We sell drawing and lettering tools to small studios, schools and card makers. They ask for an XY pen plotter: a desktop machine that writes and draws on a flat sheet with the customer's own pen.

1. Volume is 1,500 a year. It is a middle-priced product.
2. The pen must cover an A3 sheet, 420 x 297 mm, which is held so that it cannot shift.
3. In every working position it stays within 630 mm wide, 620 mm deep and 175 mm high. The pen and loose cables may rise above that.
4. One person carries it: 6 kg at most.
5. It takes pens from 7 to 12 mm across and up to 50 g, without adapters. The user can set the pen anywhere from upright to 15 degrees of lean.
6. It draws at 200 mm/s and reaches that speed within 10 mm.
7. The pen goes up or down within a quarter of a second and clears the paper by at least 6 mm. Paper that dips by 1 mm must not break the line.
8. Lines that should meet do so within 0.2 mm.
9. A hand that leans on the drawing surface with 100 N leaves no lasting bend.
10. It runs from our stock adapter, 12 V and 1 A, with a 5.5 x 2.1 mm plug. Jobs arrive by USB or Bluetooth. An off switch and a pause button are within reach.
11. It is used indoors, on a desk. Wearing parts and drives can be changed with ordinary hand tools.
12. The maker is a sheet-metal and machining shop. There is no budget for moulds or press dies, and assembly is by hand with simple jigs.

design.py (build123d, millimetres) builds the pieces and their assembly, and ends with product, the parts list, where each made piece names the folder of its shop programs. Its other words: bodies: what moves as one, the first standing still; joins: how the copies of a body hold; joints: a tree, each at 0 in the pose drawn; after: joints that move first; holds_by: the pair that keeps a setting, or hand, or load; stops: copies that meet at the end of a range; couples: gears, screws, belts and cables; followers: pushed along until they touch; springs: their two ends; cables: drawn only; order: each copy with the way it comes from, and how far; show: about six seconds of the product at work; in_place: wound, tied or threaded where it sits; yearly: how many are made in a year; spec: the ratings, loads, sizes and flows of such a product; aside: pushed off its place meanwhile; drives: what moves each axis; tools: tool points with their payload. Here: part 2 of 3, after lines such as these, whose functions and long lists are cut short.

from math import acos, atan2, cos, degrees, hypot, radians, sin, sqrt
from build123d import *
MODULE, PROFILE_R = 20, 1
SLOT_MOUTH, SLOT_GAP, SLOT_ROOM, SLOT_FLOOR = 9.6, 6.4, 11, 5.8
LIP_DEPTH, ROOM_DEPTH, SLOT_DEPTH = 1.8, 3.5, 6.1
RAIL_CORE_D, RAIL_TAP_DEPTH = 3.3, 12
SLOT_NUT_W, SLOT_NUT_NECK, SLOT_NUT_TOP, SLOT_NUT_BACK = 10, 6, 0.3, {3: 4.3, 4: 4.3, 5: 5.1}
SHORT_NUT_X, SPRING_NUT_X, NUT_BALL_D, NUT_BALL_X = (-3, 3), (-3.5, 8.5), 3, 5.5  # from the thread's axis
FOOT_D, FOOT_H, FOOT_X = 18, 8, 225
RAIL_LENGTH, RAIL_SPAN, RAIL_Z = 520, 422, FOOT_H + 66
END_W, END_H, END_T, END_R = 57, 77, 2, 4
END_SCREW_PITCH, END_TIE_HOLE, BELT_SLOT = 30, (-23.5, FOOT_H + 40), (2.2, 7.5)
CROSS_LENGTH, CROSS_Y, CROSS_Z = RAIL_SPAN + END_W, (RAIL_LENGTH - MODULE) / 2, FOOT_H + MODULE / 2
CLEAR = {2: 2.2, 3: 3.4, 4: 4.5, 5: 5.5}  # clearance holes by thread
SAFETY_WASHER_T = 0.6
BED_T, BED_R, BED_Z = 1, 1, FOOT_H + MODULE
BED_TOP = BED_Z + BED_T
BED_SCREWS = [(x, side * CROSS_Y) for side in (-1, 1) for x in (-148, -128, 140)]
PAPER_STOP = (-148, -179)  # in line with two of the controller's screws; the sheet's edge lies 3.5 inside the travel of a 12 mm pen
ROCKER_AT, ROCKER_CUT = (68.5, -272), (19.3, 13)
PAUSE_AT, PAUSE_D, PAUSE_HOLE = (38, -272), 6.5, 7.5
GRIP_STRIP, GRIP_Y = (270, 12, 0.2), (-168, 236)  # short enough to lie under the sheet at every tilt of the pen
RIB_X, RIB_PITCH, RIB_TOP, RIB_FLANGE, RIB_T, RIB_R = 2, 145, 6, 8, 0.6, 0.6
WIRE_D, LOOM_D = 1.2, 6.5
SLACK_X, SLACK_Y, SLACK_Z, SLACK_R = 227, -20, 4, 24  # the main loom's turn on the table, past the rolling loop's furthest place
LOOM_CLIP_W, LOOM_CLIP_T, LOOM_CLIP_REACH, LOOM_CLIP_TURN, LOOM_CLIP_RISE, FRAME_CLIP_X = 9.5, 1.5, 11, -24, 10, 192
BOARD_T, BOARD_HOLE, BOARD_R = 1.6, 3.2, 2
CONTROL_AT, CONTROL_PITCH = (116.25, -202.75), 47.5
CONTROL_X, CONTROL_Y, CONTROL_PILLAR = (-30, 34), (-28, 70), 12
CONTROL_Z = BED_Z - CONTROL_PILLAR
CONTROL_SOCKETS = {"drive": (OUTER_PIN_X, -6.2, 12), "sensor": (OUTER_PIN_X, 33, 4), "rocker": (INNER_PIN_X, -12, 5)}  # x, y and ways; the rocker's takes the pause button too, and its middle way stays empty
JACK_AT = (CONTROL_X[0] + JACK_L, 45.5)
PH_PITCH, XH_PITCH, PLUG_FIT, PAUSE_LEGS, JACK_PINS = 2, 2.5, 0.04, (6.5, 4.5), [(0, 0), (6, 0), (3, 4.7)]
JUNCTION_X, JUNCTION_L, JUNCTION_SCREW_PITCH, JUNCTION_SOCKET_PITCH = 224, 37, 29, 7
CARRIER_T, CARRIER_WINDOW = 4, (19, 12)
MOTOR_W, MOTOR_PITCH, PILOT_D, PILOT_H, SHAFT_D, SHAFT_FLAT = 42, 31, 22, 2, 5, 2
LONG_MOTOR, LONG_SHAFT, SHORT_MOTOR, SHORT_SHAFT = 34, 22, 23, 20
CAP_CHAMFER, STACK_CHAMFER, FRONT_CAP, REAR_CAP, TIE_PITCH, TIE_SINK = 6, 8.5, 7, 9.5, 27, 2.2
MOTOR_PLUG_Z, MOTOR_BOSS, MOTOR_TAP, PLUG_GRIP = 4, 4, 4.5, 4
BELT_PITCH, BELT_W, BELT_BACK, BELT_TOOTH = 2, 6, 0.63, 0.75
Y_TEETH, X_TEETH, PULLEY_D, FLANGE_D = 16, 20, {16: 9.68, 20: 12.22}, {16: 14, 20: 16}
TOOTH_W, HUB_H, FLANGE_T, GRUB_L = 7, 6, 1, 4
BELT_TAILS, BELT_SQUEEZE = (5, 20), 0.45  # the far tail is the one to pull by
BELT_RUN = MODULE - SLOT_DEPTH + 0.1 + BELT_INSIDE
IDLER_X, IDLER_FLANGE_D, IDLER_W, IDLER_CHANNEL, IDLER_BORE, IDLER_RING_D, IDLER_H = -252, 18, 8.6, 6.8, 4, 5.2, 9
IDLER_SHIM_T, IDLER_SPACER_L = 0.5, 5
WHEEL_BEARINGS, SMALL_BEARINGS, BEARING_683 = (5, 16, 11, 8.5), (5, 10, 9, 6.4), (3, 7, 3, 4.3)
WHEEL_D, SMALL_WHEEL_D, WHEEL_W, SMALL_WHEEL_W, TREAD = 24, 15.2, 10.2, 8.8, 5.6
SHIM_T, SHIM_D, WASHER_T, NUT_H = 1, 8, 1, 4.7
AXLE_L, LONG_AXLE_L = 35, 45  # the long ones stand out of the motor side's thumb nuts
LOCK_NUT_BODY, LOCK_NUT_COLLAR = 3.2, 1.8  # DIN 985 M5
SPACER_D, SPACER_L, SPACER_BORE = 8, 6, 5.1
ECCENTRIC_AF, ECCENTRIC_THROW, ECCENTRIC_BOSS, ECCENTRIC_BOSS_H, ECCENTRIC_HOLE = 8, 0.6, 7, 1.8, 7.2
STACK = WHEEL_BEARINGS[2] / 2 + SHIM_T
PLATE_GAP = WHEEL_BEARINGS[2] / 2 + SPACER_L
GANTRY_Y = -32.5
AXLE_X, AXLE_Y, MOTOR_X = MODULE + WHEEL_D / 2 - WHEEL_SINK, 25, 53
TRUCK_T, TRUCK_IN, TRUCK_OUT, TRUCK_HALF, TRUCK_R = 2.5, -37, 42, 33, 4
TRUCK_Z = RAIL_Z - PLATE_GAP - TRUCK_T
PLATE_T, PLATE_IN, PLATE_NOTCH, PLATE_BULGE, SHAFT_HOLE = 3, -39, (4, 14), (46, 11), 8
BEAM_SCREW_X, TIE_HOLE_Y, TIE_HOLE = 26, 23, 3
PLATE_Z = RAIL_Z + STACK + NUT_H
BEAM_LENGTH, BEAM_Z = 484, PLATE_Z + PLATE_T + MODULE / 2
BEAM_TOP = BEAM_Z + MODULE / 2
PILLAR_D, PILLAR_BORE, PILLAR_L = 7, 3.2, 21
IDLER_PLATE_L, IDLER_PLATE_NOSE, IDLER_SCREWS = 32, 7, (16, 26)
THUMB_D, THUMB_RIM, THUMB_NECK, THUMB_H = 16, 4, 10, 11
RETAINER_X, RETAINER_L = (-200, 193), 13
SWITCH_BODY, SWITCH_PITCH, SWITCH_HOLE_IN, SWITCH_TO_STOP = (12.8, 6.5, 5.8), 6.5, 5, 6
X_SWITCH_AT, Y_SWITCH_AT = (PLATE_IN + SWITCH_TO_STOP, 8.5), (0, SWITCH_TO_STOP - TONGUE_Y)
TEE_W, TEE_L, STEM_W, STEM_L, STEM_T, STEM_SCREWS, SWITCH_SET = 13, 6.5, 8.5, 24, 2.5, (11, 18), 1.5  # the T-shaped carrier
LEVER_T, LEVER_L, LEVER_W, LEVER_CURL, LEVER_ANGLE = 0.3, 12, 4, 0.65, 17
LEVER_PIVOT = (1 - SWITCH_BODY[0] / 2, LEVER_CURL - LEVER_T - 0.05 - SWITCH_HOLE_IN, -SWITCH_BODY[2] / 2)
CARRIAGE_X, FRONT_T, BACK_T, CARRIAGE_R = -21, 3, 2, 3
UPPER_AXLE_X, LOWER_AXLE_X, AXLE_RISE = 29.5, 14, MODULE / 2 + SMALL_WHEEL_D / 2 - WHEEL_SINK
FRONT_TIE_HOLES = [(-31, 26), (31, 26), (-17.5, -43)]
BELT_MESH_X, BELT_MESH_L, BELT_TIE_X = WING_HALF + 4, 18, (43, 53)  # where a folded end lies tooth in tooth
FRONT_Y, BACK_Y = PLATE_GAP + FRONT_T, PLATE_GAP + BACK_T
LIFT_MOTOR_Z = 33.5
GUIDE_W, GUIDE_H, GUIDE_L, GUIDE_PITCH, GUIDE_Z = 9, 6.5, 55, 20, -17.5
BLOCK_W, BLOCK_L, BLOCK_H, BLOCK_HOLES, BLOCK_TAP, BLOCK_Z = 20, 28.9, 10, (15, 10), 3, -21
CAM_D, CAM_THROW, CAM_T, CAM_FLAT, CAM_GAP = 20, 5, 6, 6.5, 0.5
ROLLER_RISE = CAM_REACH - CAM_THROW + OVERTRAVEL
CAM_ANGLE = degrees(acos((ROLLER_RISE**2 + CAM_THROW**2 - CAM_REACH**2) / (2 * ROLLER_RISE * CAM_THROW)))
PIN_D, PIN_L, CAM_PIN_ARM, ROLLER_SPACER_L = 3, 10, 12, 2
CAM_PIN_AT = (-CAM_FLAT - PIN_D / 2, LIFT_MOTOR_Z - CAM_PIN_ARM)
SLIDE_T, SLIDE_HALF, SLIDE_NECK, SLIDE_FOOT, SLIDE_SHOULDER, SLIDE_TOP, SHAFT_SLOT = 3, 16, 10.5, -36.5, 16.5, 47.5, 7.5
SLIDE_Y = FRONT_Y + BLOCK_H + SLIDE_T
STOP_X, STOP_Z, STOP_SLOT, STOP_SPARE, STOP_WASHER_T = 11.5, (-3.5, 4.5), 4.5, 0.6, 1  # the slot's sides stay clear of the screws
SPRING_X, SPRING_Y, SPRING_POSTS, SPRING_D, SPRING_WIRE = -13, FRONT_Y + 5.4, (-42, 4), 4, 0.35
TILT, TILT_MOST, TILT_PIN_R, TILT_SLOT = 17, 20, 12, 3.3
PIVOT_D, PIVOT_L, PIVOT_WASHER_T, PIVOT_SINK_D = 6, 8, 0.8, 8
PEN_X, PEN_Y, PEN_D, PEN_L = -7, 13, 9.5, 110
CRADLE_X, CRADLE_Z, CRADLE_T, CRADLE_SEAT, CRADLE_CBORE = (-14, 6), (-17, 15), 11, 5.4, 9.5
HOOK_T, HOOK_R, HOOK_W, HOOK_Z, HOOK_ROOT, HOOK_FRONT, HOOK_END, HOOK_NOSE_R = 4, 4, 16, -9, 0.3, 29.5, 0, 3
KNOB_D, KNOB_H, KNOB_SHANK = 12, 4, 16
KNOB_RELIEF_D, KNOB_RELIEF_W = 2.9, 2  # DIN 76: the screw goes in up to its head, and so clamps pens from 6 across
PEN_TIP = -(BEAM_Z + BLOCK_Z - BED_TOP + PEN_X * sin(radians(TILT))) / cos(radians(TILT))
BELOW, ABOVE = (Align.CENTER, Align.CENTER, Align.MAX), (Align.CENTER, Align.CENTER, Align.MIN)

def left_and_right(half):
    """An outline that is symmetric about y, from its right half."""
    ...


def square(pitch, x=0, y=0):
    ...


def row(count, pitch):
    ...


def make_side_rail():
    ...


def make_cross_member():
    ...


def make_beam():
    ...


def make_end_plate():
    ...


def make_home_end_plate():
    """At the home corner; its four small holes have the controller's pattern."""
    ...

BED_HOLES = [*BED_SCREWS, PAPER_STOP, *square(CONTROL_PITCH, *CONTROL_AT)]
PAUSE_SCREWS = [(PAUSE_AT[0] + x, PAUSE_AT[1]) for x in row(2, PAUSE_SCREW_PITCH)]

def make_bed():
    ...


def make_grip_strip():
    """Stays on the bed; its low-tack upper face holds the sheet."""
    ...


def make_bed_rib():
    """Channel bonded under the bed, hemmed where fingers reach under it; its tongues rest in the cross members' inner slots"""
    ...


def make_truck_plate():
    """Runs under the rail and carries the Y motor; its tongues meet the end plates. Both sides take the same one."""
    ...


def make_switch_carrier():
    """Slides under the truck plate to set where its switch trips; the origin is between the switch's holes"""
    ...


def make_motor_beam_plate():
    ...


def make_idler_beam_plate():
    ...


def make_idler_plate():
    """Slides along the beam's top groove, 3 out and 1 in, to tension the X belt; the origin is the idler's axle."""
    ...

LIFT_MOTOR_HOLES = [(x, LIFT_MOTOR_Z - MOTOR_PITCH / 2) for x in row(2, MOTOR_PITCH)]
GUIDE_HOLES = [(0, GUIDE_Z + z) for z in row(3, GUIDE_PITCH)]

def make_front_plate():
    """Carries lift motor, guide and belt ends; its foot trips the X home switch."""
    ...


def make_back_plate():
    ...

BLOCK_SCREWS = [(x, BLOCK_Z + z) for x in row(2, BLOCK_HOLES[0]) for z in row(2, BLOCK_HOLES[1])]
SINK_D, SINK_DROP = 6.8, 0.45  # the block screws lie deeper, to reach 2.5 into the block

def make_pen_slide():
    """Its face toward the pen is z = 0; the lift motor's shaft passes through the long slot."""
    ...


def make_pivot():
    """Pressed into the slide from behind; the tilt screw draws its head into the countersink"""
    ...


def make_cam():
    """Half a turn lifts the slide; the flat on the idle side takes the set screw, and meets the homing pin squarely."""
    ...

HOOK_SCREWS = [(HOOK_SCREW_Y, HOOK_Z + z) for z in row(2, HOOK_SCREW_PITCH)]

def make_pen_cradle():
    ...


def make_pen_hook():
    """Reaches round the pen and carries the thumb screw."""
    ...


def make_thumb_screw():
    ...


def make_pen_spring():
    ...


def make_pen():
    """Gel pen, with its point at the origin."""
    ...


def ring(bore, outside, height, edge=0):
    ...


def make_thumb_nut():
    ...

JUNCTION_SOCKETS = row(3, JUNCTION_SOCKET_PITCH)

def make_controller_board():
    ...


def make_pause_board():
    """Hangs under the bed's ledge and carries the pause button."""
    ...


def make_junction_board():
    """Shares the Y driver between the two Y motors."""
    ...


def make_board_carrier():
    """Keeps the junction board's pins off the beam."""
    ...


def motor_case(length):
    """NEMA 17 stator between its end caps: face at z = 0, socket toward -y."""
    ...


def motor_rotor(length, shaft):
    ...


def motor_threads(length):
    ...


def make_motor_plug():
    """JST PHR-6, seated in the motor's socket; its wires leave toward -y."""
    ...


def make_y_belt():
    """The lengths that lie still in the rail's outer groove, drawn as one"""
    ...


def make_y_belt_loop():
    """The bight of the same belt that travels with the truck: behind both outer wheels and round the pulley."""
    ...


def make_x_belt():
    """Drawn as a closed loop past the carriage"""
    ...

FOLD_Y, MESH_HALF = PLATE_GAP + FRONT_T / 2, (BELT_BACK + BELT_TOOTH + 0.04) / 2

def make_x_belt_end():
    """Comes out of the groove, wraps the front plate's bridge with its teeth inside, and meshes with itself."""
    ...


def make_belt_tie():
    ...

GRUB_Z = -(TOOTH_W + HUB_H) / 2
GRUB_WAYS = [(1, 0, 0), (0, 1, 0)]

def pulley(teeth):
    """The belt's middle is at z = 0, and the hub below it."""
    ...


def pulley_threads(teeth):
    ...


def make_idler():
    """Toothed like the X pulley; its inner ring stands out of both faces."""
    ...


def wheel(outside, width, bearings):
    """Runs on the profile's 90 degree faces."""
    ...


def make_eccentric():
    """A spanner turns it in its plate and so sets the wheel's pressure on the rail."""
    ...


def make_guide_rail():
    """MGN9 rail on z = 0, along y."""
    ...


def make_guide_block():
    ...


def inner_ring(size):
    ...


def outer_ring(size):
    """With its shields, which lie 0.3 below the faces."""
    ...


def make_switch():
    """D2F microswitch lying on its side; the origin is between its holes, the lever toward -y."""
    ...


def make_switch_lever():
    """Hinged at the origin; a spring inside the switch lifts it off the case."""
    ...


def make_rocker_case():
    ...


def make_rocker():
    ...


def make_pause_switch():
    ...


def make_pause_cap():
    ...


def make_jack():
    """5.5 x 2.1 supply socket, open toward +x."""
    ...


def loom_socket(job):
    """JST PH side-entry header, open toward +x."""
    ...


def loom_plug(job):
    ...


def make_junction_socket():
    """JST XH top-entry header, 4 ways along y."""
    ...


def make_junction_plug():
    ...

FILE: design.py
def make_retainer():
    """Snaps into the groove over the wires; z = 0 is the profile's face."""
    leg, vee = SLOT_GAP / 2, (SLOT_MOUTH - SLOT_GAP) / 2
    with BuildPart() as retainer:
        with BuildSketch(Plane.YZ):
            barb = [(leg - 0.6, -2.8), (leg - 0.2, -2.8), (leg + 0.35, -LIP_DEPTH), (leg, -LIP_DEPTH)]
            Polygon(*left_and_right([(leg - 0.6, -0.6), *barb, (leg, -vee), (SLOT_MOUTH / 2, 0), (SLOT_MOUTH / 2, 0.5)]), align=None)
        extrude(amount=RETAINER_L / 2, both=True)
    return retainer.part


LOOM_CLIP_R = LOOM_D / 2 + LOOM_CLIP_T


def make_loom_clip():
    """P-clip, drawn shut: it stands on z = 0 by its screw hole, and the loom runs along x."""
    with BuildPart() as clip:
        with BuildSketch():
            Circle(LOOM_CLIP_W / 2)
            Rectangle(LOOM_CLIP_W, LOOM_CLIP_REACH, align=(Align.CENTER, Align.MAX))
        extrude(amount=2 * LOOM_CLIP_T)
        Hole(CLEAR[3] / 2)
        with Locations(Plane((0, -LOOM_CLIP_REACH, LOOM_CLIP_R), z_dir=(1, 0, 0))):
            Cylinder(LOOM_CLIP_R, LOOM_CLIP_W)
            Hole(LOOM_D / 2)
    return clip.part


def make_foot():
    with BuildPart() as foot:
        Cone(FOOT_D * 0.42, FOOT_D / 2, FOOT_H, align=BELOW)
    return foot.part


# ======== Standard fasteners

COARSE = {2: 0.4, 2.5: 0.45, 3: 0.5, 4: 0.7, 5: 0.8}


def thread(d, start, end, male=False):
    return {"male": male, "d": d, "pitch": COARSE[d], "from": list(start), "to": list(end)}


def screw_blank(d, length, head, top, dome=None):
    """Turned from the head's outline."""
    with BuildPart() as part:
        with BuildSketch(Plane.XZ):
            with BuildLine():
                Polyline((0, top), (0, -length), (0.38 * d, -length), (d / 2, 0.12 * d - length), *head)
                if dome:
                    RadiusArc(head[-1], (dome, top), -1.1 * d)
                Line((dome, top) if dome else head[-1], (0, top))
            make_face()
        revolve(axis=Axis.Z)
    return part.part


def screw(d, length, head, top, key, depth, dome=None):
    """With a hexagon socket."""
    with BuildPart() as part:
        add(screw_blank(d, length, head, top, dome))
        with BuildSketch(Plane.XY.offset(top)):
            RegularPolygon(key / 2, 6, major_radius=False)
        extrude(amount=-depth, mode=Mode.SUBTRACT)
    return part.part


def pan_screw(d, length):
    """With a cross recess."""
    r, height = {2.5: (2.5, 2.1), 3: (2.8, 2.4)}[d]
    with BuildPart() as part:
        add(screw_blank(d, length, [(d / 2, 0), (r, 0), (r, 0.42 * height)], height, dome=0.57 * r))
        with BuildSketch(Plane.XZ, Plane.YZ):
            Polygon(*left_and_right([(0.15 * d, 0.3 * height), (0.5 * d, height)]), align=None)
        extrude(amount=0.11 * d, both=True, mode=Mode.SUBTRACT)
    return part.part


def cap_screw(d, length):
    r, key = {2: (1.9, 1.5), 3: (2.75, 2.5), 4: (3.5, 3), 5: (4.25, 4)}[d]
    return screw(d, length, [(d / 2, 0), (r, 0), (r, 0.9 * d), (r - 0.08 * d, d)], d, key, 0.55 * d)


def button_screw(d, length):
    r, height, key = {3: (2.85, 1.65, 2), 4: (3.8, 2.2, 2.5), 5: (4.75, 2.75, 3)}[d]
    return screw(d, length, [(d / 2, 0), (r, 0), (r, 0.15 * height)], height, key, 0.6 * height, dome=0.42 * d)


def countersunk_screw(d, length):
    return screw(d, length, [(d / 2, -0.62 * d), (1.12 * d, 0)], 0, 2, 0.44 * d)


def set_screw(d, length):
    return screw(d, length, [(d / 2, 0)], 0, d / 2, 0.39 * length)


def nut(d, collar=0, body=None):
    flats, height = {3: (5.5, 2.4), 4: (7, 3.2), 5: (8, NUT_H)}[d]
    height = body or height
    with BuildPart() as part:
        with BuildSketch():
            RegularPolygon(flats / 2, 6, major_radius=False)
        extrude(amount=height)
        with BuildSketch(Plane.XZ):
            Polygon((0, 0), (flats / 2, 0), (0.6 * flats, 0.08 * flats), (0.6 * flats, height - 0.08 * flats), (flats / 2, height), (0, height), align=None)
        revolve(axis=Axis.Z, mode=Mode.INTERSECT)
        if collar:
            with Locations((0, 0, height)):
                Cone(0.47 * flats, 0.4 * flats, collar, align=ABOVE)
        Hole(d / 2)
    return part.part


def slot_nut(d, ends=SHORT_NUT_X):
    """For the 20-series slot: z = 0 is the profile's face, the slot runs along x."""
    with BuildPart() as part:
        with BuildSketch(Plane.YZ.offset(ends[0])):
            wing = [(SLOT_NUT_W / 2 - 1.2, -SLOT_NUT_BACK[d]), (SLOT_NUT_W / 2, 1.2 - SLOT_NUT_BACK[d]), (SLOT_NUT_W / 2, -LIP_DEPTH)]
            Polygon(*left_and_right([*wing, (SLOT_NUT_NECK / 2, -LIP_DEPTH), (SLOT_NUT_NECK / 2, -SLOT_NUT_TOP)]), align=None)
        extrude(amount=ends[1] - ends[0])
        Hole(d / 2)
    return part.part


def spring_nut(d):
    """A sprung ball on the slot's floor keeps it where it is put."""
    with BuildPart() as part:
        add(slot_nut(d, SPRING_NUT_X))
        with Locations((NUT_BALL_X, 0, NUT_BALL_D / 2 - SLOT_DEPTH)):
            Sphere(NUT_BALL_D / 2, rotation=(0, -90, 0))
    return part.part


def make_board_pillar():
    with BuildPart() as pillar:
        with BuildSketch():
            RegularPolygon(5 / 2, 6, major_radius=False)
        extrude(amount=CONTROL_PILLAR)
        Hole(3 / 2)  # M3
    return pillar.part


def make_stop_pin():
    """Grooved pin, plain end at z = 0; the ridges of its upper half, 3.1 across before it is driven, grip a drilled hole."""
    r, ridge = PIN_D / 2, PIN_D / 2 + 0.02
    with BuildPart() as pin:
        with BuildSketch(Plane.XZ):
            Polygon((0, 0), (r - 0.3, 0), (r, 0.3), (r, PIN_L / 2), (ridge, PIN_L / 2 + 1), (ridge, PIN_L - 0.3), (r - 0.3, PIN_L), (0, PIN_L), align=None)
        revolve(axis=Axis.Z)
    return pin.part


# ======== Places

SIDES = (-1, 1)
FLIP, TO_BACK, TO_FRONT = Rot(180, 0, 0), Rot(90, 0, 0), Rot(-90, 0, 0)  # z turned down, to -y, to +y
UP = lambda z: Pos(0, 0, z)
GANTRY = Pos(0, GANTRY_Y, 0)
TRUCKS = [GANTRY * Pos(side * RAIL_SPAN / 2, 0, 0) * Rot(0, 0, 90 - 90 * side) for side in SIDES]
BEAM = GANTRY * UP(BEAM_Z)
CARRIAGE = BEAM * Pos(CARRIAGE_X, 0, 0)
HOLDER = CARRIAGE * Pos(0, SLIDE_Y, BLOCK_Z) * Rot(0, -TILT, 0)
CONTROL = Pos(*CONTROL_AT, CONTROL_Z) * Rot(0, 180, 0)
JUNCTION = GANTRY * Pos(JUNCTION_X, 0, BEAM_TOP + CARRIER_T)
IDLER = BEAM * Pos(IDLER_X, 0, 0)
RIBS = [Pos(RIB_X + x, 0, BED_Z) for x in row(3, RIB_PITCH)]
FRAME_CLIP = Plane((FRAME_CLIP_X, MODULE / 2 - CROSS_Y, CROSS_Z), x_dir=(-1, 0, 0), z_dir=(0, 1, 0)).location
GANTRY_CLIP = TRUCKS[1] * Pos(0, -TIE_HOLE_Y, PLATE_Z + PLATE_T + LOOM_CLIP_RISE) * Rot(0, 0, LOOM_CLIP_TURN)
CORNERS = [(1, -1), (-1, -1), (-1, 1), (1, 1)]  # the home corner first
END_FACES = [Pos(x * RAIL_SPAN / 2, y * (RAIL_LENGTH / 2 + END_T), 0) for x, y in CORNERS]
END_PLATES = [Pos(x * RAIL_SPAN / 2, y * (RAIL_LENGTH + END_T) / 2 + END_T / 2, 0) * TO_BACK for x, y in CORNERS]
RAIL_SCREWS = [face * Pos(x, 0, RAIL_Z) * Rot(-90 * y, 0, 0) for face, (_, y) in zip(END_FACES, CORNERS) for x in row(2, MODULE)]
CROSS_SCREWS = [face * Pos(x, 0, CROSS_Z) * Rot(-90 * y, 0, 0) for face, (_, y) in zip(END_FACES, CORNERS) for x in row(2, END_SCREW_PITCH)]
BEAM_SCREWS = [truck * Pos(x, 0, PLATE_Z) * FLIP for truck in TRUCKS for x in row(2, 2 * BEAM_SCREW_X)]
IDLER_PLATE_SCREWS = [IDLER * Pos(x, 0, MODULE / 2 + PLATE_T) for x in IDLER_SCREWS]
JUNCTION_SCREWS = [JUNCTION * Pos(x, 0, BOARD_T) for x in row(2, JUNCTION_SCREW_PITCH)]
BELT_CLAMPS = [Plane((side * (RAIL_SPAN / 2 + MODULE), end * (RAIL_LENGTH / 2 - 3), RAIL_Z), x_dir=(0, 1, 0), z_dir=(side, 0, 0)).location for side in SIDES for end in SIDES]

# Axles, from the wheel's middle with z toward the nut: 1 to 8 on the trucks, inner row first; 9 to 12 on the carriage, lower row last.
Y_AXLES = [truck * Pos(x, y, RAIL_Z) * Rot(0, 0, -90 if y > 0 else 90) for truck in TRUCKS for x in row(2, 2 * AXLE_X) for y in row(2, 2 * AXLE_Y)]
X_AXLES = [CARRIAGE * Pos(side * x, 0, z) * TO_BACK * Rot(0, 0, 90 + 90 * side) for x, z in ((UPPER_AXLE_X, AXLE_RISE), (LOWER_AXLE_X, -AXLE_RISE)) for side in SIDES]
AXLES = Y_AXLES + X_AXLES
INNER_AXLES, OUTER_AXLES = (1, 2, 5, 6), (3, 4, 7, 8)
SHIMS = [axle * UP(STACK - SHIM_T) for axle in Y_AXLES] + [axle * turn * UP(SMALL_BEARINGS[2] / 2) for turn in (FLIP, Pos()) for axle in X_AXLES]
SPACERS = [AXLES[n - 1] * UP(-PLATE_GAP) for n in (*OUTER_AXLES, 9, 10, 11, 12)] + [axle * UP(PLATE_GAP - SPACER_L) for axle in X_AXLES[:2]]
ECCENTRICS = [axle * Pos(-ECCENTRIC_THROW, 0, -PLATE_GAP) for axle in [*[AXLES[n - 1] for n in INNER_AXLES], *[axle * FLIP for axle in X_AXLES[2:]]]]

Y_MOTORS = [GANTRY * Pos(side * (RAIL_SPAN / 2 + MOTOR_X), 0, TRUCK_Z) for side in SIDES]
X_MOTOR = GANTRY * Pos(RAIL_SPAN / 2 + MOTOR_X, 0, PLATE_Z + PLATE_T + PILLAR_L) * Rot(0, 180, 0)
LIFT_MOTOR = CARRIAGE * Plane((0, PLATE_GAP, LIFT_MOTOR_Z), x_dir=(0, 0, -1), z_dir=(0, 1, 0)).location
MOTORS = [(Y_MOTORS[0], LONG_MOTOR), (Y_MOTORS[1], LONG_MOTOR), (X_MOTOR, SHORT_MOTOR), (LIFT_MOTOR, SHORT_MOTOR)]
MOTOR_PLUGS = [motor * Pos(0, -MOTOR_W / 2, MOTOR_PLUG_Z - length) for motor, length in MOTORS]
PULLEYS = [motor * UP(RAIL_Z - TRUCK_Z) for motor in Y_MOTORS] + [BEAM * Pos(RAIL_SPAN / 2 + MOTOR_X, 0, 0)]
GRUBS = [pulley * Plane(Vector(way) * (seat + GRUB_L) + Vector(0, 0, GRUB_Z), z_dir=way).location for pulley in PULLEYS for way, seat in zip(GRUB_WAYS, (SHAFT_FLAT, SHAFT_D / 2))]
CAM = LIFT_MOTOR * UP(FRONT_T + BLOCK_H - CAM_GAP - CAM_T) * Rot(0, 0, CAM_ANGLE - 180)
SWITCH_CARRIERS = [TRUCKS[1] * Pos(*at, TRUCK_Z - STEM_T) * Rot(0, 0, turn) for at, turn in ((X_SWITCH_AT, -90), (Y_SWITCH_AT, 0))]
SWITCHES = [SWITCH_CARRIERS[0] * UP(-SWITCH_BODY[2]) * Rot(0, 180, 0), SWITCH_CARRIERS[1]]
LEVERS = [switch * Pos(*LEVER_PIVOT) * Rot(0, 0, -LEVER_ANGLE) for switch in SWITCHES]
DRIVE_SOCKET, SENSOR_SOCKET, ROCKER_SOCKET = [CONTROL * Pos(x, y, BOARD_T) * Rot(0, 0, 0 if x > 0 else 180) for x, y, _ in CONTROL_SOCKETS.values()]
ROLLER = CARRIAGE * Pos(0, SLIDE_Y - SLIDE_T, LIFT_MOTOR_Z + ROLLER_RISE) * TO_BACK


def on_carriage(x, z, y, way=TO_FRONT):
    return CARRIAGE * Pos(x, y, z) * way


def point(place, x=0, y=0, z=0):
    return [round(v, 3) for v in (place * Pos(x, y, z)).position]


def heading(place, x=0, y=0, z=1):
    return [round(v, 4) for v in (place * Pos(x, y, z)).position - place.position]


def placed(piece, places):
    return [place * piece for place in places]


def facing(places):
    """Turns every second one round, so that the spring nuts of a pair point toward each other."""
    return [place * Rot(0, 0, 180 * (k % 2)) for k, place in enumerate(places)]


MOTOR_SCREWS = [motor * Pos(*at, TRUCK_T) for motor in Y_MOTORS for at in square(MOTOR_PITCH)] + [on_carriage(x, z, FRONT_Y) for x, z in LIFT_MOTOR_HOLES]


if __name__ == "__main__":
    assembly = Compound(children=[
        *placed(make_cross_member(), [Pos(0, side * CROSS_Y, CROSS_Z) * Rot(0, 90, 0) for side in SIDES]),  # Cross member
        *placed(make_side_rail(), [Pos(side * RAIL_SPAN / 2, 0, RAIL_Z) * TO_BACK for side in SIDES]),  # Side rail
        END_PLATES[0] * make_home_end_plate(),  # Home end plate-1
        *placed(make_end_plate(), END_PLATES[1:]),  # End plate
        *placed(cap_screw(4, 12), RAIL_SCREWS),  # Rail screw
        *placed(ring(5.3, 9, SAFETY_WASHER_T), CROSS_SCREWS),  # Safety washer
        *placed(cap_screw(5, 8), [at * UP(SAFETY_WASHER_T) for at in CROSS_SCREWS]),  # Cross screw
        *placed(spring_nut(5), facing([at * UP(-END_T) for at in CROSS_SCREWS] + [at * UP(-PLATE_T) for at in BEAM_SCREWS])),  # Slot nut M5
        *placed(make_foot(), [Pos(x * FOOT_X, y * CROSS_Y, FOOT_H) for y in SIDES for x in SIDES]),  # Foot
        UP(BED_Z) * make_bed(),  # Bed-1
        *placed(make_grip_strip(), [Pos(0, y, BED_TOP) for y in GRIP_Y]),  # Grip strip
        *placed(make_bed_rib(), RIBS),  # Bed rib
        *placed(make_loom_clip(), [FRAME_CLIP, GANTRY_CLIP]),  # Loom clip
        FRAME_CLIP * UP(2 * LOOM_CLIP_T) * button_screw(3, 8),  # Clip screw-1
        GANTRY_CLIP * FLIP * ring(3.2, 7, LOOM_CLIP_RISE),  # Clip spacer-1
        GANTRY_CLIP * UP(2 * LOOM_CLIP_T) * button_screw(3, 16),  # Long clip screw-1

        *placed(pan_screw(3, 6), [Pos(*at, BED_TOP) for at in BED_HOLES] + [CONTROL * Pos(*at, BOARD_T) for at in square(CONTROL_PITCH)] + [Pos(*at, BED_TOP) for at in PAUSE_SCREWS] + [Pos(*at, CONTROL_Z - BOARD_T) * FLIP for at in PAUSE_SCREWS]),  # Bed screw
        *placed(spring_nut(3), facing([Pos(*at, BED_Z) for at in BED_SCREWS] + [at * UP(-BOARD_T - CARRIER_T) for at in JUNCTION_SCREWS] + [FRAME_CLIP])),  # Slot nut M3
        *placed(nut(3), [Pos(*PAPER_STOP, BED_Z) * FLIP, on_carriage(SPRING_X, SPRING_POSTS[0], FRONT_Y), on_carriage(SPRING_X, SPRING_POSTS[1], SLIDE_Y - SLIDE_T, TO_BACK)]),  # Nut M3
        Pos(*ROCKER_AT, BED_TOP) * make_rocker_case(),  # Power switch-1
        Pos(*ROCKER_AT, BED_TOP) * make_rocker(),  # Rocker-1
        CONTROL * make_controller_board(),  # Controller board-1
        *placed(make_board_pillar(), [Pos(*at, CONTROL_Z) for at in square(CONTROL_PITCH, *CONTROL_AT) + PAUSE_SCREWS]),  # Board pillar
        Pos(*PAUSE_AT, CONTROL_Z - BOARD_T) * make_pause_board(),  # Pause board-1
        Pos(*PAUSE_AT, CONTROL_Z) * make_pause_switch(),  # Pause switch-1
        Pos(*PAUSE_AT, CONTROL_Z) * make_pause_cap(),  # Pause cap-1
        CONTROL * Pos(*JACK_AT, BOARD_T) * Rot(0, 0, 180) * make_jack(),  # Supply jack-1
        DRIVE_SOCKET * loom_socket("drive"),  # Drive socket-1
        DRIVE_SOCKET * loom_plug("drive"),  # Drive plug-1
        SENSOR_SOCKET * loom_socket("sensor"),  # Sensor socket-1
        SENSOR_SOCKET * loom_plug("sensor"),  # Sensor plug-1
        ROCKER_SOCKET * loom_socket("rocker"),  # Rocker socket-1
        ROCKER_SOCKET * loom_plug("rocker"),  # Rocker plug-1
        *placed(make_y_belt(), [Pos(side * RAIL_SPAN / 2, 0, RAIL_Z) * Rot(0, 90 - 90 * side, 0) for side in SIDES]),  # Y belt
        *placed(slot_nut(4), BELT_CLAMPS),  # Slot nut M4
        *placed(set_screw(4, 5), [at * UP(BELT_RUN + BELT_BACK / 2 - MODULE + 5 - BELT_SQUEEZE) for at in BELT_CLAMPS]),  # Belt screw
        *placed(make_truck_plate(), [truck * UP(TRUCK_Z) for truck in TRUCKS]),  # Truck plate
        *placed(motor_case(LONG_MOTOR), Y_MOTORS),  # Y motor
        *placed(motor_rotor(LONG_MOTOR, LONG_SHAFT), Y_MOTORS),  # Y rotor
        *placed(motor_case(SHORT_MOTOR), [X_MOTOR, LIFT_MOTOR]),  # Short motor
        *placed(motor_rotor(SHORT_MOTOR, SHORT_SHAFT), [X_MOTOR * Rot(0, 0, 180), LIFT_MOTOR * Rot(0, 0, CAM_ANGLE - 90)]),  # Short rotor
        *placed(pan_screw(2.5, 12), [motor * Pos(*at, TIE_SINK - length) * FLIP for motor, length in MOTORS for at in square(TIE_PITCH)]),  # Tie screw
        *placed(make_motor_plug(), MOTOR_PLUGS),  # Motor plug
        *placed(button_screw(3, 6), MOTOR_SCREWS),  # Black screw
        *placed(pulley(Y_TEETH), PULLEYS[:2]),  # Pulley
        PULLEYS[2] * pulley(X_TEETH),  # Beam pulley-1
        *placed(set_screw(3, GRUB_L), GRUBS),  # Set screw
        *placed(make_y_belt_loop(), [truck * UP(RAIL_Z) for truck in TRUCKS]),  # Y belt loop
        *placed(wheel(WHEEL_D, WHEEL_W, WHEEL_BEARINGS), Y_AXLES),  # Wheel
        *placed(inner_ring(WHEEL_BEARINGS), [axle * UP(-WHEEL_BEARINGS[2] / 2) for axle in Y_AXLES]),  # Wheel inner ring
        *placed(outer_ring(WHEEL_BEARINGS), [axle * UP(-WHEEL_BEARINGS[2] / 2) for axle in Y_AXLES]),  # Wheel outer ring
        *placed(wheel(SMALL_WHEEL_D, SMALL_WHEEL_W, SMALL_BEARINGS), X_AXLES),  # Small wheel
        *placed(inner_ring(SMALL_BEARINGS), [axle * UP(-SMALL_BEARINGS[2] / 2) for axle in X_AXLES]),  # Small inner ring
        *placed(outer_ring(SMALL_BEARINGS), [axle * UP(-SMALL_BEARINGS[2] / 2) for axle in X_AXLES]),  # Small outer ring
        *placed(ring(SPACER_BORE, SHIM_D, SHIM_T), SHIMS),  # Shim
        *placed(ring(SPACER_BORE, SPACER_D, SPACER_L, 0.2), SPACERS),  # Spacer
        *placed(make_eccentric(), ECCENTRICS),  # Eccentric
        *placed(ring(5.3, 10, WASHER_T), [axle * UP(-PLATE_GAP - TRUCK_T - WASHER_T) for axle in Y_AXLES] + [axle * UP(BACK_Y) for axle in X_AXLES]),  # Washer
        *placed(button_screw(5, AXLE_L), [axle * UP(-PLATE_GAP - TRUCK_T - WASHER_T) * FLIP for axle in Y_AXLES[:4]]),  # Axle
        *placed(button_screw(5, AXLE_L), [axle * UP(-FRONT_Y) * FLIP for axle in X_AXLES]),  # Carriage axle
        *placed(button_screw(5, LONG_AXLE_L), [axle * UP(-PLATE_GAP - TRUCK_T - WASHER_T) * FLIP for axle in Y_AXLES[4:]]),  # Long axle
        *placed(nut(5), [axle * UP(STACK) for axle in Y_AXLES]),  # Axle nut
        *placed(nut(5, LOCK_NUT_COLLAR, LOCK_NUT_BODY), [axle * UP(BACK_Y + WASHER_T) for axle in X_AXLES]),  # Lock nut
        *placed(make_switch(), SWITCHES),  # Home switch
        *placed(make_switch_lever(), LEVERS),  # Switch lever
        *placed(cap_screw(2, 8), [at * Pos(x, 0, -SWITCH_BODY[2]) * FLIP for at in SWITCH_CARRIERS for x in row(2, SWITCH_PITCH)]),  # Switch screw
        *placed(make_switch_carrier(), SWITCH_CARRIERS),  # Switch carrier
        *placed(button_screw(3, 5), [at * Pos(0, y) * FLIP for at in SWITCH_CARRIERS for y in STEM_SCREWS]),  # Carrier screw
        BEAM * Rot(0, 90, 0) * make_beam(),  # Beam-1
        TRUCKS[0] * UP(PLATE_Z + PLATE_T) * FLIP * make_idler_beam_plate(),  # Idler beam plate-1
        TRUCKS[1] * UP(PLATE_Z + PLATE_T) * FLIP * make_motor_beam_plate(),  # Motor beam plate-1
        *placed(button_screw(5, 8), BEAM_SCREWS),  # Beam screw
        *placed(make_thumb_nut(), [axle * UP(STACK + NUT_H + PLATE_T) for axle in Y_AXLES]),  # Thumb nut
        *placed(ring(PILLAR_BORE, PILLAR_D, PILLAR_L, 0.2), [X_MOTOR * Pos(*at) for at in square(MOTOR_PITCH)]),  # Motor pillar
        *placed(cap_screw(3, 28), [X_MOTOR * Pos(*at, PILLAR_L + PLATE_T) for at in square(MOTOR_PITCH)]),  # Pillar screw
        IDLER * UP(MODULE / 2) * make_idler_plate(),  # Idler plate-1
        *placed(cap_screw(5, 8), IDLER_PLATE_SCREWS),  # Tension screw
        *placed(slot_nut(5), [at * UP(-PLATE_T) for at in IDLER_PLATE_SCREWS]),  # Tension nut
        IDLER * Rot(0, 0, 180 / X_TEETH) * make_idler(),  # Idler-1
        IDLER * UP(-IDLER_H / 2) * ring(IDLER_BORE, IDLER_RING_D, IDLER_H),  # Idler inner ring-1
        IDLER * UP(IDLER_H / 2 + IDLER_SHIM_T) * ring(4.2, 7, IDLER_SPACER_L),  # Idler spacer-1
        *placed(ring(4.1, 8, IDLER_SHIM_T), [IDLER * turn * UP(IDLER_H / 2) for turn in (FLIP, Pos())]),  # Idler shim
        IDLER * FLIP * UP(IDLER_H / 2 + IDLER_SHIM_T) * button_screw(4, 25),  # Idler axle-1
        IDLER * UP(MODULE / 2 + PLATE_T) * nut(4, 1.8),  # Idler nut-1
        BEAM * make_x_belt(),  # X belt-1
        JUNCTION * UP(-CARRIER_T) * make_board_carrier(),  # Board carrier-1
        JUNCTION * make_junction_board(),  # Junction board-1
        *placed(button_screw(3, 10), JUNCTION_SCREWS + [on_carriage(SPRING_X, SPRING_POSTS[0], SPRING_Y + SPRING_D / 2), on_carriage(SPRING_X, SPRING_POSTS[1], SLIDE_Y - 10, TO_BACK)]),  # Screw M3x10
        *placed(make_junction_socket(), [JUNCTION * Pos(x, 0, BOARD_T) for x in JUNCTION_SOCKETS]),  # Junction socket
        *placed(make_junction_plug(), [JUNCTION * Pos(x, 0, BOARD_T) for x in JUNCTION_SOCKETS]),  # Junction plug
        *placed(make_retainer(), [GANTRY * Pos(x, 0, BEAM_TOP) for x in RETAINER_X]),  # Retainer
        on_carriage(0, 0, FRONT_Y, TO_BACK) * make_front_plate(),  # Front plate-1
        on_carriage(0, 0, -PLATE_GAP, TO_BACK) * make_back_plate(),  # Back plate-1
        *placed(make_x_belt_end(), [CARRIAGE * Rot(0, 90 - 90 * side, 0) for side in SIDES]),  # X belt end
        *placed(make_belt_tie(), [CARRIAGE * Pos(side * x, FOLD_Y, 0) for side in SIDES for x in BELT_TIE_X]),  # Belt tie
        on_carriage(0, GUIDE_Z, FRONT_Y) * make_guide_rail(),  # Guide rail-1
        *placed(cap_screw(3, 6), [on_carriage(x, z, FRONT_Y + GUIDE_H - 3.5) for x, z in GUIDE_HOLES]),  # Guide screw
        on_carriage(0, BLOCK_Z, FRONT_Y) * make_guide_block(),  # Guide block-1
        CAM * make_cam(),  # Cam-1
        CAM * Pos(0, SHAFT_FLAT + 4, CAM_T / 2) * TO_FRONT * set_screw(3, 4),  # Cam screw-1
        on_carriage(*CAM_PIN_AT, PLATE_GAP + PIN_L, TO_BACK) * make_stop_pin(),  # Cam pin-1
        on_carriage(0, 0, SLIDE_Y, TO_BACK) * make_pen_slide(),  # Pen slide-1
        *placed(countersunk_screw(3, 5), [on_carriage(x, z, SLIDE_Y - SINK_DROP - 0.04) for x, z in BLOCK_SCREWS]),  # Block screw
        *placed(ring(3.1, 6, STOP_WASHER_T), [on_carriage(STOP_X, z, SLIDE_Y) for z in STOP_Z]),  # Stop washer
        *placed(cap_screw(3, 16), [on_carriage(STOP_X, z, SLIDE_Y + STOP_WASHER_T) for z in STOP_Z]),  # Stop screw
        ROLLER * ring(3.1, 4.5, ROLLER_SPACER_L),  # Roller spacer-1
        ROLLER * UP(ROLLER_SPACER_L) * inner_ring(BEARING_683),  # Roller inner ring-1
        ROLLER * UP(ROLLER_SPACER_L) * outer_ring(BEARING_683),  # Roller-1
        ROLLER * UP(ROLLER_SPACER_L + BEARING_683[2]) * cap_screw(3, 8),  # Roller screw-1
        CARRIAGE * Pos(SPRING_X, SPRING_Y, SPRING_POSTS[0] + 1.5) * make_pen_spring(),  # Pen spring-1
        HOLDER * make_pen_cradle(),  # Pen cradle-1
        HOLDER * Pos(0, -2.5, TILT_PIN_R) * TO_FRONT * make_stop_pin(),  # Tilt pin-1
        on_carriage(0, BLOCK_Z, SLIDE_Y - SLIDE_T) * make_pivot(),  # Pivot-1
        on_carriage(0, BLOCK_Z, SLIDE_Y + CRADLE_SEAT) * ring(4.3, 9, PIVOT_WASHER_T),  # Tilt washer-1
        on_carriage(0, BLOCK_Z, SLIDE_Y + CRADLE_SEAT + PIVOT_WASHER_T) * button_screw(4, 6),  # Tilt screw-1
        HOLDER * make_pen_hook(),  # Pen hook-1
        *placed(countersunk_screw(3, 8), [HOLDER * Pos(CRADLE_X[0] - HOOK_T + 0.04, y, z) * Rot(0, -90, 0) for y, z in HOOK_SCREWS]),  # Hook screw
        HOLDER * Pos(PEN_X, PEN_Y + PEN_D / 2 + KNOB_SHANK, HOOK_Z) * TO_FRONT * make_thumb_screw(),  # Thumb screw-1
        HOLDER * Pos(PEN_X, PEN_Y, PEN_TIP) * Rot(0, 0, 70) * make_pen(),  # Pen-1
    ])


# ======== Product


def made(folder, material, finish, **more):
    return {"folder": folder, "material": material, "finish": finish, **more}


def bought(name, finish=None, material=None, **more):
    return {"bought": name, **({"finish": finish} if finish else {}), **({"material": material} if material else {}), **more}


def copies(piece, *numbers):
    return [f"{piece}-{n}" for n in numbers]


def run(piece, first, last):
    return copies(piece, *range(first, last + 1))


def put(names, way=None, travel=30):
    names = [names] if isinstance(names, str) else names
    return {"put": names, "from": list(way), "travel": travel} if way else {"put": names}


def group(name, *steps):
    return {"group": name, "steps": list(steps)}


def tyre(n):
    return f"Wheel-{n}" if n <= 8 else f"Small wheel-{n - 8}"


def bearing_ring(n, which):
    return f"Wheel {which} ring-{n}" if n <= 8 else f"Small {which} ring-{n - 8}"


def wheel_parts(n):
    return [tyre(n), bearing_ring(n, "outer"), bearing_ring(n, "inner")]


def pulley_parts(n):
    return [f"Pulley-{n}" if n < 3 else "Beam pulley-1", *copies("Set screw", 2 * n - 1, 2 * n)]


def hinge(name, on, place, **more):
    return {"name": name, "type": "hinge", "on": on, "moves": name, "at": point(place), "axis": heading(place), **more}


PX, NX, PY, NY, PZ, NZ = (1, 0, 0), (-1, 0, 0), (0, 1, 0), (0, -1, 0), (0, 0, 1), (0, 0, -1)


def pulley_steps(n):
    body, first, second = pulley_parts(n)
    return group(f"pulley {n}", put(body), put(first, heading(GRUBS[2 * n - 2]), 8), put(second, heading(GRUBS[2 * n - 1]), 8))


def motor_steps(name, n, case, rotor):
    back = heading(MOTORS[n - 1][0], z=-1)
    return group(name, put([case, rotor]), put(run("Tie screw", 4 * n - 3, 4 * n), back, 20), put(f"Motor plug-{n}", heading(MOTORS[n - 1][0], 0, -1, 0), 10))


def switch_steps(n):
    return [
        group(f"switch {n}", put(f"Switch carrier-{n}"), put([f"Home switch-{n}", f"Switch lever-{n}"], NZ, 15), put(copies("Switch screw", 2 * n - 1, 2 * n), NZ, 15)),
        put(f"@switch {n}", NZ, 15), put(copies("Carrier screw", 2 * n - 1, 2 * n), NZ, 10)]


def axle_steps(k):
    """One axle of a truck, complete with its nut before the next is begun."""
    axle = f"Axle-{k}" if k <= 4 else f"Long axle-{k - 4}"
    under = f"Eccentric-{INNER_AXLES.index(k) + 1}" if k in INNER_AXLES else f"Spacer-{OUTER_AXLES.index(k) + 1}"
    return [
        group(f"axle {k}", put(axle), put(f"Washer-{k}", PZ, 50)), put(f"@axle {k}", NZ, 55),
        put(under, PZ, 48), put(wheel_parts(k), PZ, 45), put(f"Shim-{k}", PZ, 35), put(f"Axle nut-{k}", PZ, 35)]


def truck_steps(n):
    return [
        motor_steps(f"Y motor {n}", n, f"Y motor-{n}", f"Y rotor-{n}"), pulley_steps(n),
        group(
            f"truck {n}", put(f"Truck plate-{n}"), put(f"@Y motor {n}", NZ, 40), put(run("Black screw", 4 * n - 3, 4 * n), PZ, 15), put(f"@pulley {n}", PZ, 30),
            *(switch_steps(1) + switch_steps(2) if n == 2 else []),
            *[step for k in range(4 * n - 3, 4 * n + 1) for step in axle_steps(k)],
            {"put": [f"Y belt loop-{n}"], "in_place": "threaded"}),
        group(
            f"rail {n}", put(f"Side rail-{n}"), {"put": [f"Y belt-{n}"], "in_place": "threaded"}, put(f"@truck {n}", NY, 300),
            put(f"Slot nut M4-{2 * n - 1}", NY, 15), put(f"Slot nut M4-{2 * n}", PY, 30), put(copies("Belt screw", 2 * n - 1, 2 * n), (PX, NX)[n % 2], 10))]


def cross_steps(n, plates, out):
    """Slot nuts slide in from the nearer end, and their springs keep them to a gauge's marks; n = 1 is the home end."""
    first, second = run("Slot nut M5", 4 * n - 3, 4 * n - 2), run("Slot nut M5", 4 * n - 1, 4 * n)
    right, left = (first, second) if n == 1 else (second, first)
    clip = [put("Slot nut M3-9", PX, 65), put("Loom clip-1", PY, 10), put("Clip screw-1", PY, 15)]
    return group(
        f"end {n}", put(f"Cross member-{n}"), put(right, PX, 60), put(left, NX, 60), put(run("Slot nut M3", 3 * n - 2, 3 * n - 1), NX, 130), put(f"Slot nut M3-{3 * n}", PX, 120),
        *(clip if n == 1 else []),
        put(plates, out, 10), put(run("Safety washer", 4 * n - 3, 4 * n), out, 5), put(run("Cross screw", 4 * n - 3, 4 * n), out, 15), put(copies("Foot", 2 * n - 1, 2 * n), NZ, 10))


def cable(d, finish, *stops):
    """stops: (body, point, way) each."""
    return {"d": d, "finish": finish, "through": [[body, [round(v, 2) for v in at], [round(v, 3) for v in Vector(way).normalized()]] for body, at, way in stops]}


def loom_bend(body, start, way, end):
    """Stops along the arc that leaves start along way."""
    arc = TangentArc(Vector(start), Vector(end), tangent=way)
    return [(body, arc @ (k / 8), arc % (k / 8)) for k in range(9)]


def motor_lead(*stops):
    """Four wires side by side; stops: (body, point, way, step from one wire to the next) each."""
    colours = ("black", "light green", "red", "light blue")
    return [cable(WIRE_D, f"{colour} plastic", *[(body, Vector(at) + Vector(step) * k, way) for body, at, way, step in stops]) for colour, k in zip(colours, row(4, 1))]


def switch_wire(colour, pin, way, bend, onward, under_truck):
    return cable(WIRE_D, f"{colour} plastic", ("gantry", pin, way), ("gantry", bend, onward), ("gantry", under_truck, (1, -0.15, 0)), ("gantry", on_gantry(247, -45, 47), (0.2, -1, 0.1)), ("gantry", LOWER_FORK, (0, -1, 0.4)))


def control_wire(d, finish, start, way):
    """From the bed's ledge, under the cross member, to one way of the rocker's plug, counted from its middle."""
    x, y, _ = start
    pin = point(ROCKER_SOCKET, 8.25, way * PH_PITCH, 2.4)
    return cable(d, finish, ("frame", start, NZ), ("frame", (x - 3, y + 4, 5), (-0.5, 1, 0)), ("frame", (x - 3, MODULE / 2 + 2 - CROSS_Y, 5), PY), ("frame", pin, PX))


def rocker_wire(side):
    return control_wire(1.4, "red plastic", (ROCKER_AT[0] + side * 3.5, ROCKER_AT[1], BED_TOP - 17.1), (-3 - side) / 2)


def pause_wire(side):
    """Soldered to two opposite legs of the switch."""
    leg = (PAUSE_AT[0] + side * PAUSE_LEGS[0] / 2, PAUSE_AT[1] - side * PAUSE_LEGS[1] / 2, CONTROL_Z - 3.2)
    return control_wire(WIRE_D, "black plastic", leg, (3 - side) / 2)


def on_gantry(x, y, z):
    return point(GANTRY, x, y, z)


def in_clip(clip, along):
    return point(clip, along, -LOOM_CLIP_REACH, LOOM_CLIP_R)


WIRE_Z, FLAT = BEAM_TOP - 3.3, (0, -1.25, 0)
PLUG_TOPS = [point(JUNCTION, x + 0.5, 0, BOARD_T + 8.5) for x in JUNCTION_SOCKETS]
MOTOR_LEADS = [point(plug, 0, -MOTOR_BOSS - PLUG_GRIP) for plug in MOTOR_PLUGS]
LOOM_START, LOWER_FORK, UPPER_FORK = in_clip(FRAME_CLIP, 15), on_gantry(250, -87.5, 60), on_gantry(238, -64, 92)
CLIP_EXIT = in_clip(FRAME_CLIP, -6)
LOOM_CORNER = (SLACK_X, CLIP_EXIT[1] + SLACK_X - CLIP_EXIT[0], CLIP_EXIT[2])
CONTROL_LEADS = [point(socket, 8.25, y, 2.4) for socket, y in [*[(DRIVE_SOCKET, y) for y in row(3, 4 * PH_PITCH)], (SENSOR_SOCKET, 0)]]
X_LOOM_MID, X_LOOM_TOP, LIFT_LOOM_END = on_gantry(259, -60, 83), on_gantry(264, -42, 119), point(CARRIAGE, 43, -7.5, LIFT_MOTOR_Z)
LIFT_LOOM_WAY, TIE_EYE = (-0.3, 0.6, -0.7), on_carriage(*FRONT_TIE_HOLES[1], PLATE_GAP)
SWITCH_PINS = (("red", -5.08), ("black", 0))
Y_RATIO, X_RATIO = [360 / (teeth * BELT_PITCH) for teeth in (Y_TEETH, X_TEETH)]

ALU, STEEL, SILVER, BLACK, BRIGHT = "aluminium 6061-T6", "steel DC01", "aluminium", "black anodised", "zinc steel"
LONG_NAME, SHORT_NAME = "NEMA 17 stepper motor 42 x 34, 1.8 deg, 1.3 A, 0.28 N m", "NEMA 17 stepper motor 42 x 23, 1.8 deg, 1 A, 0.13 N m"
BELT_NAME, GUIDE_NAME = "GT2 timing belt, 6 mm wide, glass cords", "MGN9C miniature linear ball guide, 55 mm"
PIN_NAME = f"half-length grooved pin {PIN_D} x {PIN_L}, ISO 8745"
WHEEL_NAME, SMALL_WHEEL_NAME = "V-slot wheel 24 x 10.2, acetal, with its two 625ZZ ball bearings and shim", "mini V-slot wheel 15.2 x 8.8, acetal, with its two MR105ZZ ball bearings and shim"
IDLER_NAME, GOLD = f"GT2 idler, {X_TEETH} teeth, bore {IDLER_BORE}, for 6 mm belt, with its two ball bearings", "#c8a040 anodised"
SWITCH_NAME, ROCKER_NAME, PAUSE_NAME = "D2F-01L lever microswitch, gold contacts, 30 V 0.1 A", "KCD1 rocker switch, 21 x 15, 250 V 6 A", "tactile push switch 6 x 6 x 13 with cap, 12 V 50 mA"

product = {
    "name": "A3 H-frame pen plotter",
    "yearly": 1500,
    "pieces": {
        "Side rail": made("side_rail", "aluminium 6063-T6", SILVER, threads=[
            thread(4, (x, 0, end * RAIL_LENGTH / 2), (x, 0, end * (RAIL_LENGTH / 2 - RAIL_TAP_DEPTH))) for x in row(2, MODULE) for end in SIDES]),
        "Cross member": made("cross_member", "aluminium 6063-T6", SILVER),
        "Beam": made("beam", "aluminium 6063-T6", SILVER),
        "End plate": made("end_plate", STEEL, "nickel"),
        "Home end plate": made("home_end_plate", STEEL, "nickel"),
        "Bed": made("bed", STEEL, "black paint"),
        "Bed rib": made("bed_rib", "galvanised steel DX51D", "zinc steel"),
        "Truck plate": made("truck_plate", STEEL, "blackened steel"),
        "Switch carrier": made("switch_carrier", STEEL, "blackened steel"),
        "Motor beam plate": made("motor_beam_plate", "aluminium 5052-H32", BLACK),
        "Idler beam plate": made("idler_beam_plate", "aluminium 5052-H32", BLACK),
        "Idler plate": made("idler_plate", "aluminium 5052-H32", BLACK),
        "Front plate": made("front_plate", STEEL, "nickel"),
        "Back plate": made("back_plate", STEEL, "nickel"),
        "Pen slide": made("pen_slide", STEEL, "nickel"),
        "Pen cradle": made("pen_cradle", ALU, BLACK),
        "Pen hook": made("pen_hook", "mild steel S235", "blackened steel", threads=[thread(4, (PEN_X, HOOK_FRONT, HOOK_Z), (PEN_X, HOOK_FRONT - HOOK_T, HOOK_Z))]),
        "Thumb screw": made("thumb_screw", "brass C360", "nickel", threads=[thread(4, (0, 0, -KNOB_RELIEF_W), (0, 0, -KNOB_SHANK), male=True)]),
        "Pen spring": made("pen_spring", "stainless steel 304", "stainless steel"),
        "Cam": made("cam", ALU, SILVER),
        "Pivot": made("pivot", "free-cutting steel 11SMnPb30", "blackened steel"),

        "Thumb nut": made("thumb_nut", ALU, SILVER, threads=[thread(5, (0, 0, 0), (0, 0, THUMB_H))]),
        "Controller board": made("controller_board", "FR4", "green"),
        "Junction board": made("junction_board", "FR4", "green"),
        "Pause board": made("pause_board", "FR4", "green"),
        "Board carrier": made("board_carrier", "acetal (POM)", "white plastic"),
        "Y motor": bought(LONG_NAME, "#26282b paint", "steel", grams=175, threads=motor_threads(LONG_MOTOR)),
        "Y rotor": bought(LONG_NAME, "steel", "steel", grams=40),
        "Short motor": bought(SHORT_NAME, "#1c1d20 paint", "steel", grams=105, threads=motor_threads(SHORT_MOTOR)),
        "Short rotor": bought(SHORT_NAME, "steel", "steel", grams=22),
        **{name: bought(f"GT2 pulley, {teeth} teeth, bore {SHAFT_D}, for 6 mm belt", GOLD, ALU, threads=pulley_threads(teeth)) for name, teeth in (("Pulley", Y_TEETH), ("Beam pulley", X_TEETH))},
        "Idler": bought(IDLER_NAME, GOLD, ALU, grams=4),
        "Idler inner ring": bought(IDLER_NAME, "steel", "steel"),
        "Y belt": bought(BELT_NAME, "black rubber", "rubber CR"),
        "Y belt loop": bought(BELT_NAME, "black rubber", "rubber CR"),
        "X belt": bought(BELT_NAME, "black rubber", "rubber CR"),
        "X belt end": bought(BELT_NAME, "black rubber", "rubber CR"),
        "Belt tie": bought("cable tie 2.5 mm", "black plastic", "PA6", flexible=True),
        "Guide rail": bought(GUIDE_NAME, "steel", "steel", grams=21),
        "Guide block": bought(GUIDE_NAME, "steel", "steel", grams=16, threads=[thread(3, (x, y, BLOCK_H), (x, y, BLOCK_H - BLOCK_TAP)) for x in row(2, BLOCK_HOLES[0]) for y in row(2, BLOCK_HOLES[1])]),
        "Wheel": bought(WHEEL_NAME, "black plastic", "acetal (POM)"),
        "Wheel inner ring": bought(WHEEL_NAME, "steel", "steel", grams=2.8),
        "Wheel outer ring": bought(WHEEL_NAME, "steel", "steel", grams=7),
        "Small wheel": bought(SMALL_WHEEL_NAME, "black plastic", "acetal (POM)"),
        "Small inner ring": bought(SMALL_WHEEL_NAME, "steel", "steel", grams=0.8),
        "Small outer ring": bought(SMALL_WHEEL_NAME, "steel", "steel", grams=1.8),
        "Eccentric": bought(f"eccentric spacer for V-slot wheels, bore 5, {SPACER_L} high", "nickel", "steel"),
        "Spacer": bought(f"aluminium spacer {SPACER_BORE} x {SPACER_D} x {SPACER_L}", "aluminium", ALU),
        "Motor pillar": bought(f"aluminium spacer {PILLAR_BORE} x {PILLAR_D} x {PILLAR_L}", "aluminium", ALU),
        "Idler spacer": bought(f"aluminium spacer 4.2 x 7 x {IDLER_SPACER_L}", "aluminium", ALU),
        "Roller inner ring": bought("BEARING 683"),
        "Roller": bought("BEARING 683"),
        "Home switch": bought(SWITCH_NAME, "black plastic", "PBT-GF30", grams=0.6),
        "Switch lever": bought(SWITCH_NAME, "stainless steel", "stainless steel 304"),
        "Power switch": bought(ROCKER_NAME, "black plastic", "PA6", grams=3),
        "Rocker": bought(ROCKER_NAME, "#d8202a plastic", "PC", grams=1),
        "Pause switch": bought(PAUSE_NAME, "black plastic", "PA6"),
        "Pause cap": bought(PAUSE_NAME, "#e8481c plastic", "ABS"),
        "Supply jack": bought("DC socket 5.5 x 2.1 for circuit boards, 24 V 5 A", "black plastic", "PBT-GF30"),
        "Drive socket": bought("JST S12B-PH-K header, 2 A", "white plastic", "PA6"),
        "Drive plug": bought("JST PHR-12 plug, 2 A", "white plastic", "PA6"),
        "Sensor socket": bought("JST S4B-PH-K header, 2 A", "white plastic", "PA6"),
        "Sensor plug": bought("JST PHR-4 plug, 2 A", "white plastic", "PA6"),
        "Rocker socket": bought("JST S5B-PH-K header, 2 A", "white plastic", "PA6"),
        "Rocker plug": bought("JST PHR-5 plug, 2 A", "white plastic", "PA6"),
        "Junction socket": bought("JST B4B-XH-A header, 3 A", "white plastic", "PA6"),
        "Junction plug": bought("JST XHP-4 plug, 3 A", "white plastic", "PA6"),
        "Motor plug": bought("JST PHR-6 plug, 2 A", "white plastic", "PA6"),
        "Grip strip": bought("double-sided PVC tape 12 x 0.2, low-tack on its upper face", "white plastic", "PVC"),
        "Retainer": bought("cable clip for 20-series slot", "white plastic", "PP", flexible=True),
        "Loom clip": bought("nylon P-clip for 6.5 mm cable", "black plastic", "PA6"),
        "Clip spacer": bought(f"nylon spacer 3.2 x 7 x {LOOM_CLIP_RISE}", "black plastic", "PA6"),
        "Pen": bought("gel pen, 9.5 mm barrel", "white plastic", "ABS", grams=9),
        "Foot": bought(f"FOOT {FOOT_D}x{FOOT_H}"),
        "Board pillar": bought("hexagon brass pillar M3 x 12, tapped through", "brass", "brass", threads=[thread(3, (0, 0, 0), (0, 0, CONTROL_PILLAR))]),
        **{name: bought(f"{kind} T-slot nut M{d}, 20 series", "zinc steel", "steel", threads=[thread(d, (0, 0, -SLOT_NUT_TOP), (0, 0, -SLOT_NUT_BACK[d]))])
           for name, kind, d in (("Slot nut M3", "spring-ball", 3), ("Slot nut M4", "short", 4), ("Slot nut M5", "spring-ball", 5), ("Tension nut", "short", 5))},
        "Shim": bought("shim washer 5 x 8 x 1", "steel", "steel"),
        "Idler shim": bought("shim washer 4 x 8 x 0.5", "steel", "steel"),
        "Stop washer": bought("shim washer 3 x 6 x 1", "steel", "steel"),
        "Roller spacer": bought("spacer ring 3.1 x 4.5 x 2", "brass", "brass"),
        "Safety washer": bought("ribbed safety washer 5.3 x 9 x 0.6", BRIGHT, "steel"),
        "Tilt washer": bought("ISO7089 M4", BRIGHT),
        "Washer": bought("ISO7089 M5", BRIGHT),
        "Tilt pin": bought(PIN_NAME, "steel", "steel"),
        "Cam pin": bought(PIN_NAME, "steel", "steel"),
        "Rail screw": bought("ISO4762 M4x12", "nickel"),
        "Cross screw": bought("ISO4762 M5x8", "nickel"),
        "Tension screw": bought("ISO4762 M5x8", "blackened steel"),
        "Pillar screw": bought("ISO4762 M3x28", BRIGHT),
        "Guide screw": bought("ISO4762 M3x6", BRIGHT),
        "Stop screw": bought("ISO4762 M3x16", BRIGHT),
        "Roller screw": bought("ISO4762 M3x8", BRIGHT),
        "Switch screw": bought("ISO4762 M2x8", BRIGHT),
        "Carrier screw": bought("ISO7380 M3x5", "blackened steel"),
        "Bed screw": bought("ISO7045 M3x6", BRIGHT),
        "Black screw": bought("ISO7380 M3x6", "blackened steel"),
        "Clip screw": bought("ISO7380 M3x8", BRIGHT),
        "Long clip screw": bought("ISO7380 M3x16", "blackened steel"),
        "Screw M3x10": bought("ISO7380 M3x10", BRIGHT),
        "Tie screw": bought("ISO7045 M2.5x12", BRIGHT),
        "Tilt screw": bought("ISO7380 M4x6", BRIGHT),
        "Idler axle": bought("ISO7380 M4x25", BRIGHT),
        "Beam screw": bought("ISO7380 M5x8", BRIGHT),
        "Axle": bought(f"ISO7380 M5x{AXLE_L}", BRIGHT),
        "Carriage axle": bought(f"ISO7380 M5x{AXLE_L}", BRIGHT),
        "Long axle": bought(f"ISO7380 M5x{LONG_AXLE_L}", BRIGHT),
        "Block screw": bought("ISO10642 M3x5", BRIGHT),
        "Hook screw": bought("ISO10642 M3x8", "blackened steel"),
        "Set screw": bought(f"ISO4026 M3x{GRUB_L}"),
        "Cam screw": bought("ISO4026 M3x4"),
        "Belt screw": bought("ISO4026 M4x5"),
        "Nut M3": bought("ISO4032 M3", BRIGHT),
        "Idler nut": bought("ISO10511 M4", BRIGHT),
        "Axle nut": bought("ISO4032 M5", BRIGHT),
        "Lock nut": bought("DIN 985 M5 hexagon lock nut with nylon ring", BRIGHT, "steel", threads=[thread(5, (0, 0, 0), (0, 0, LOCK_NUT_BODY))]),
    },
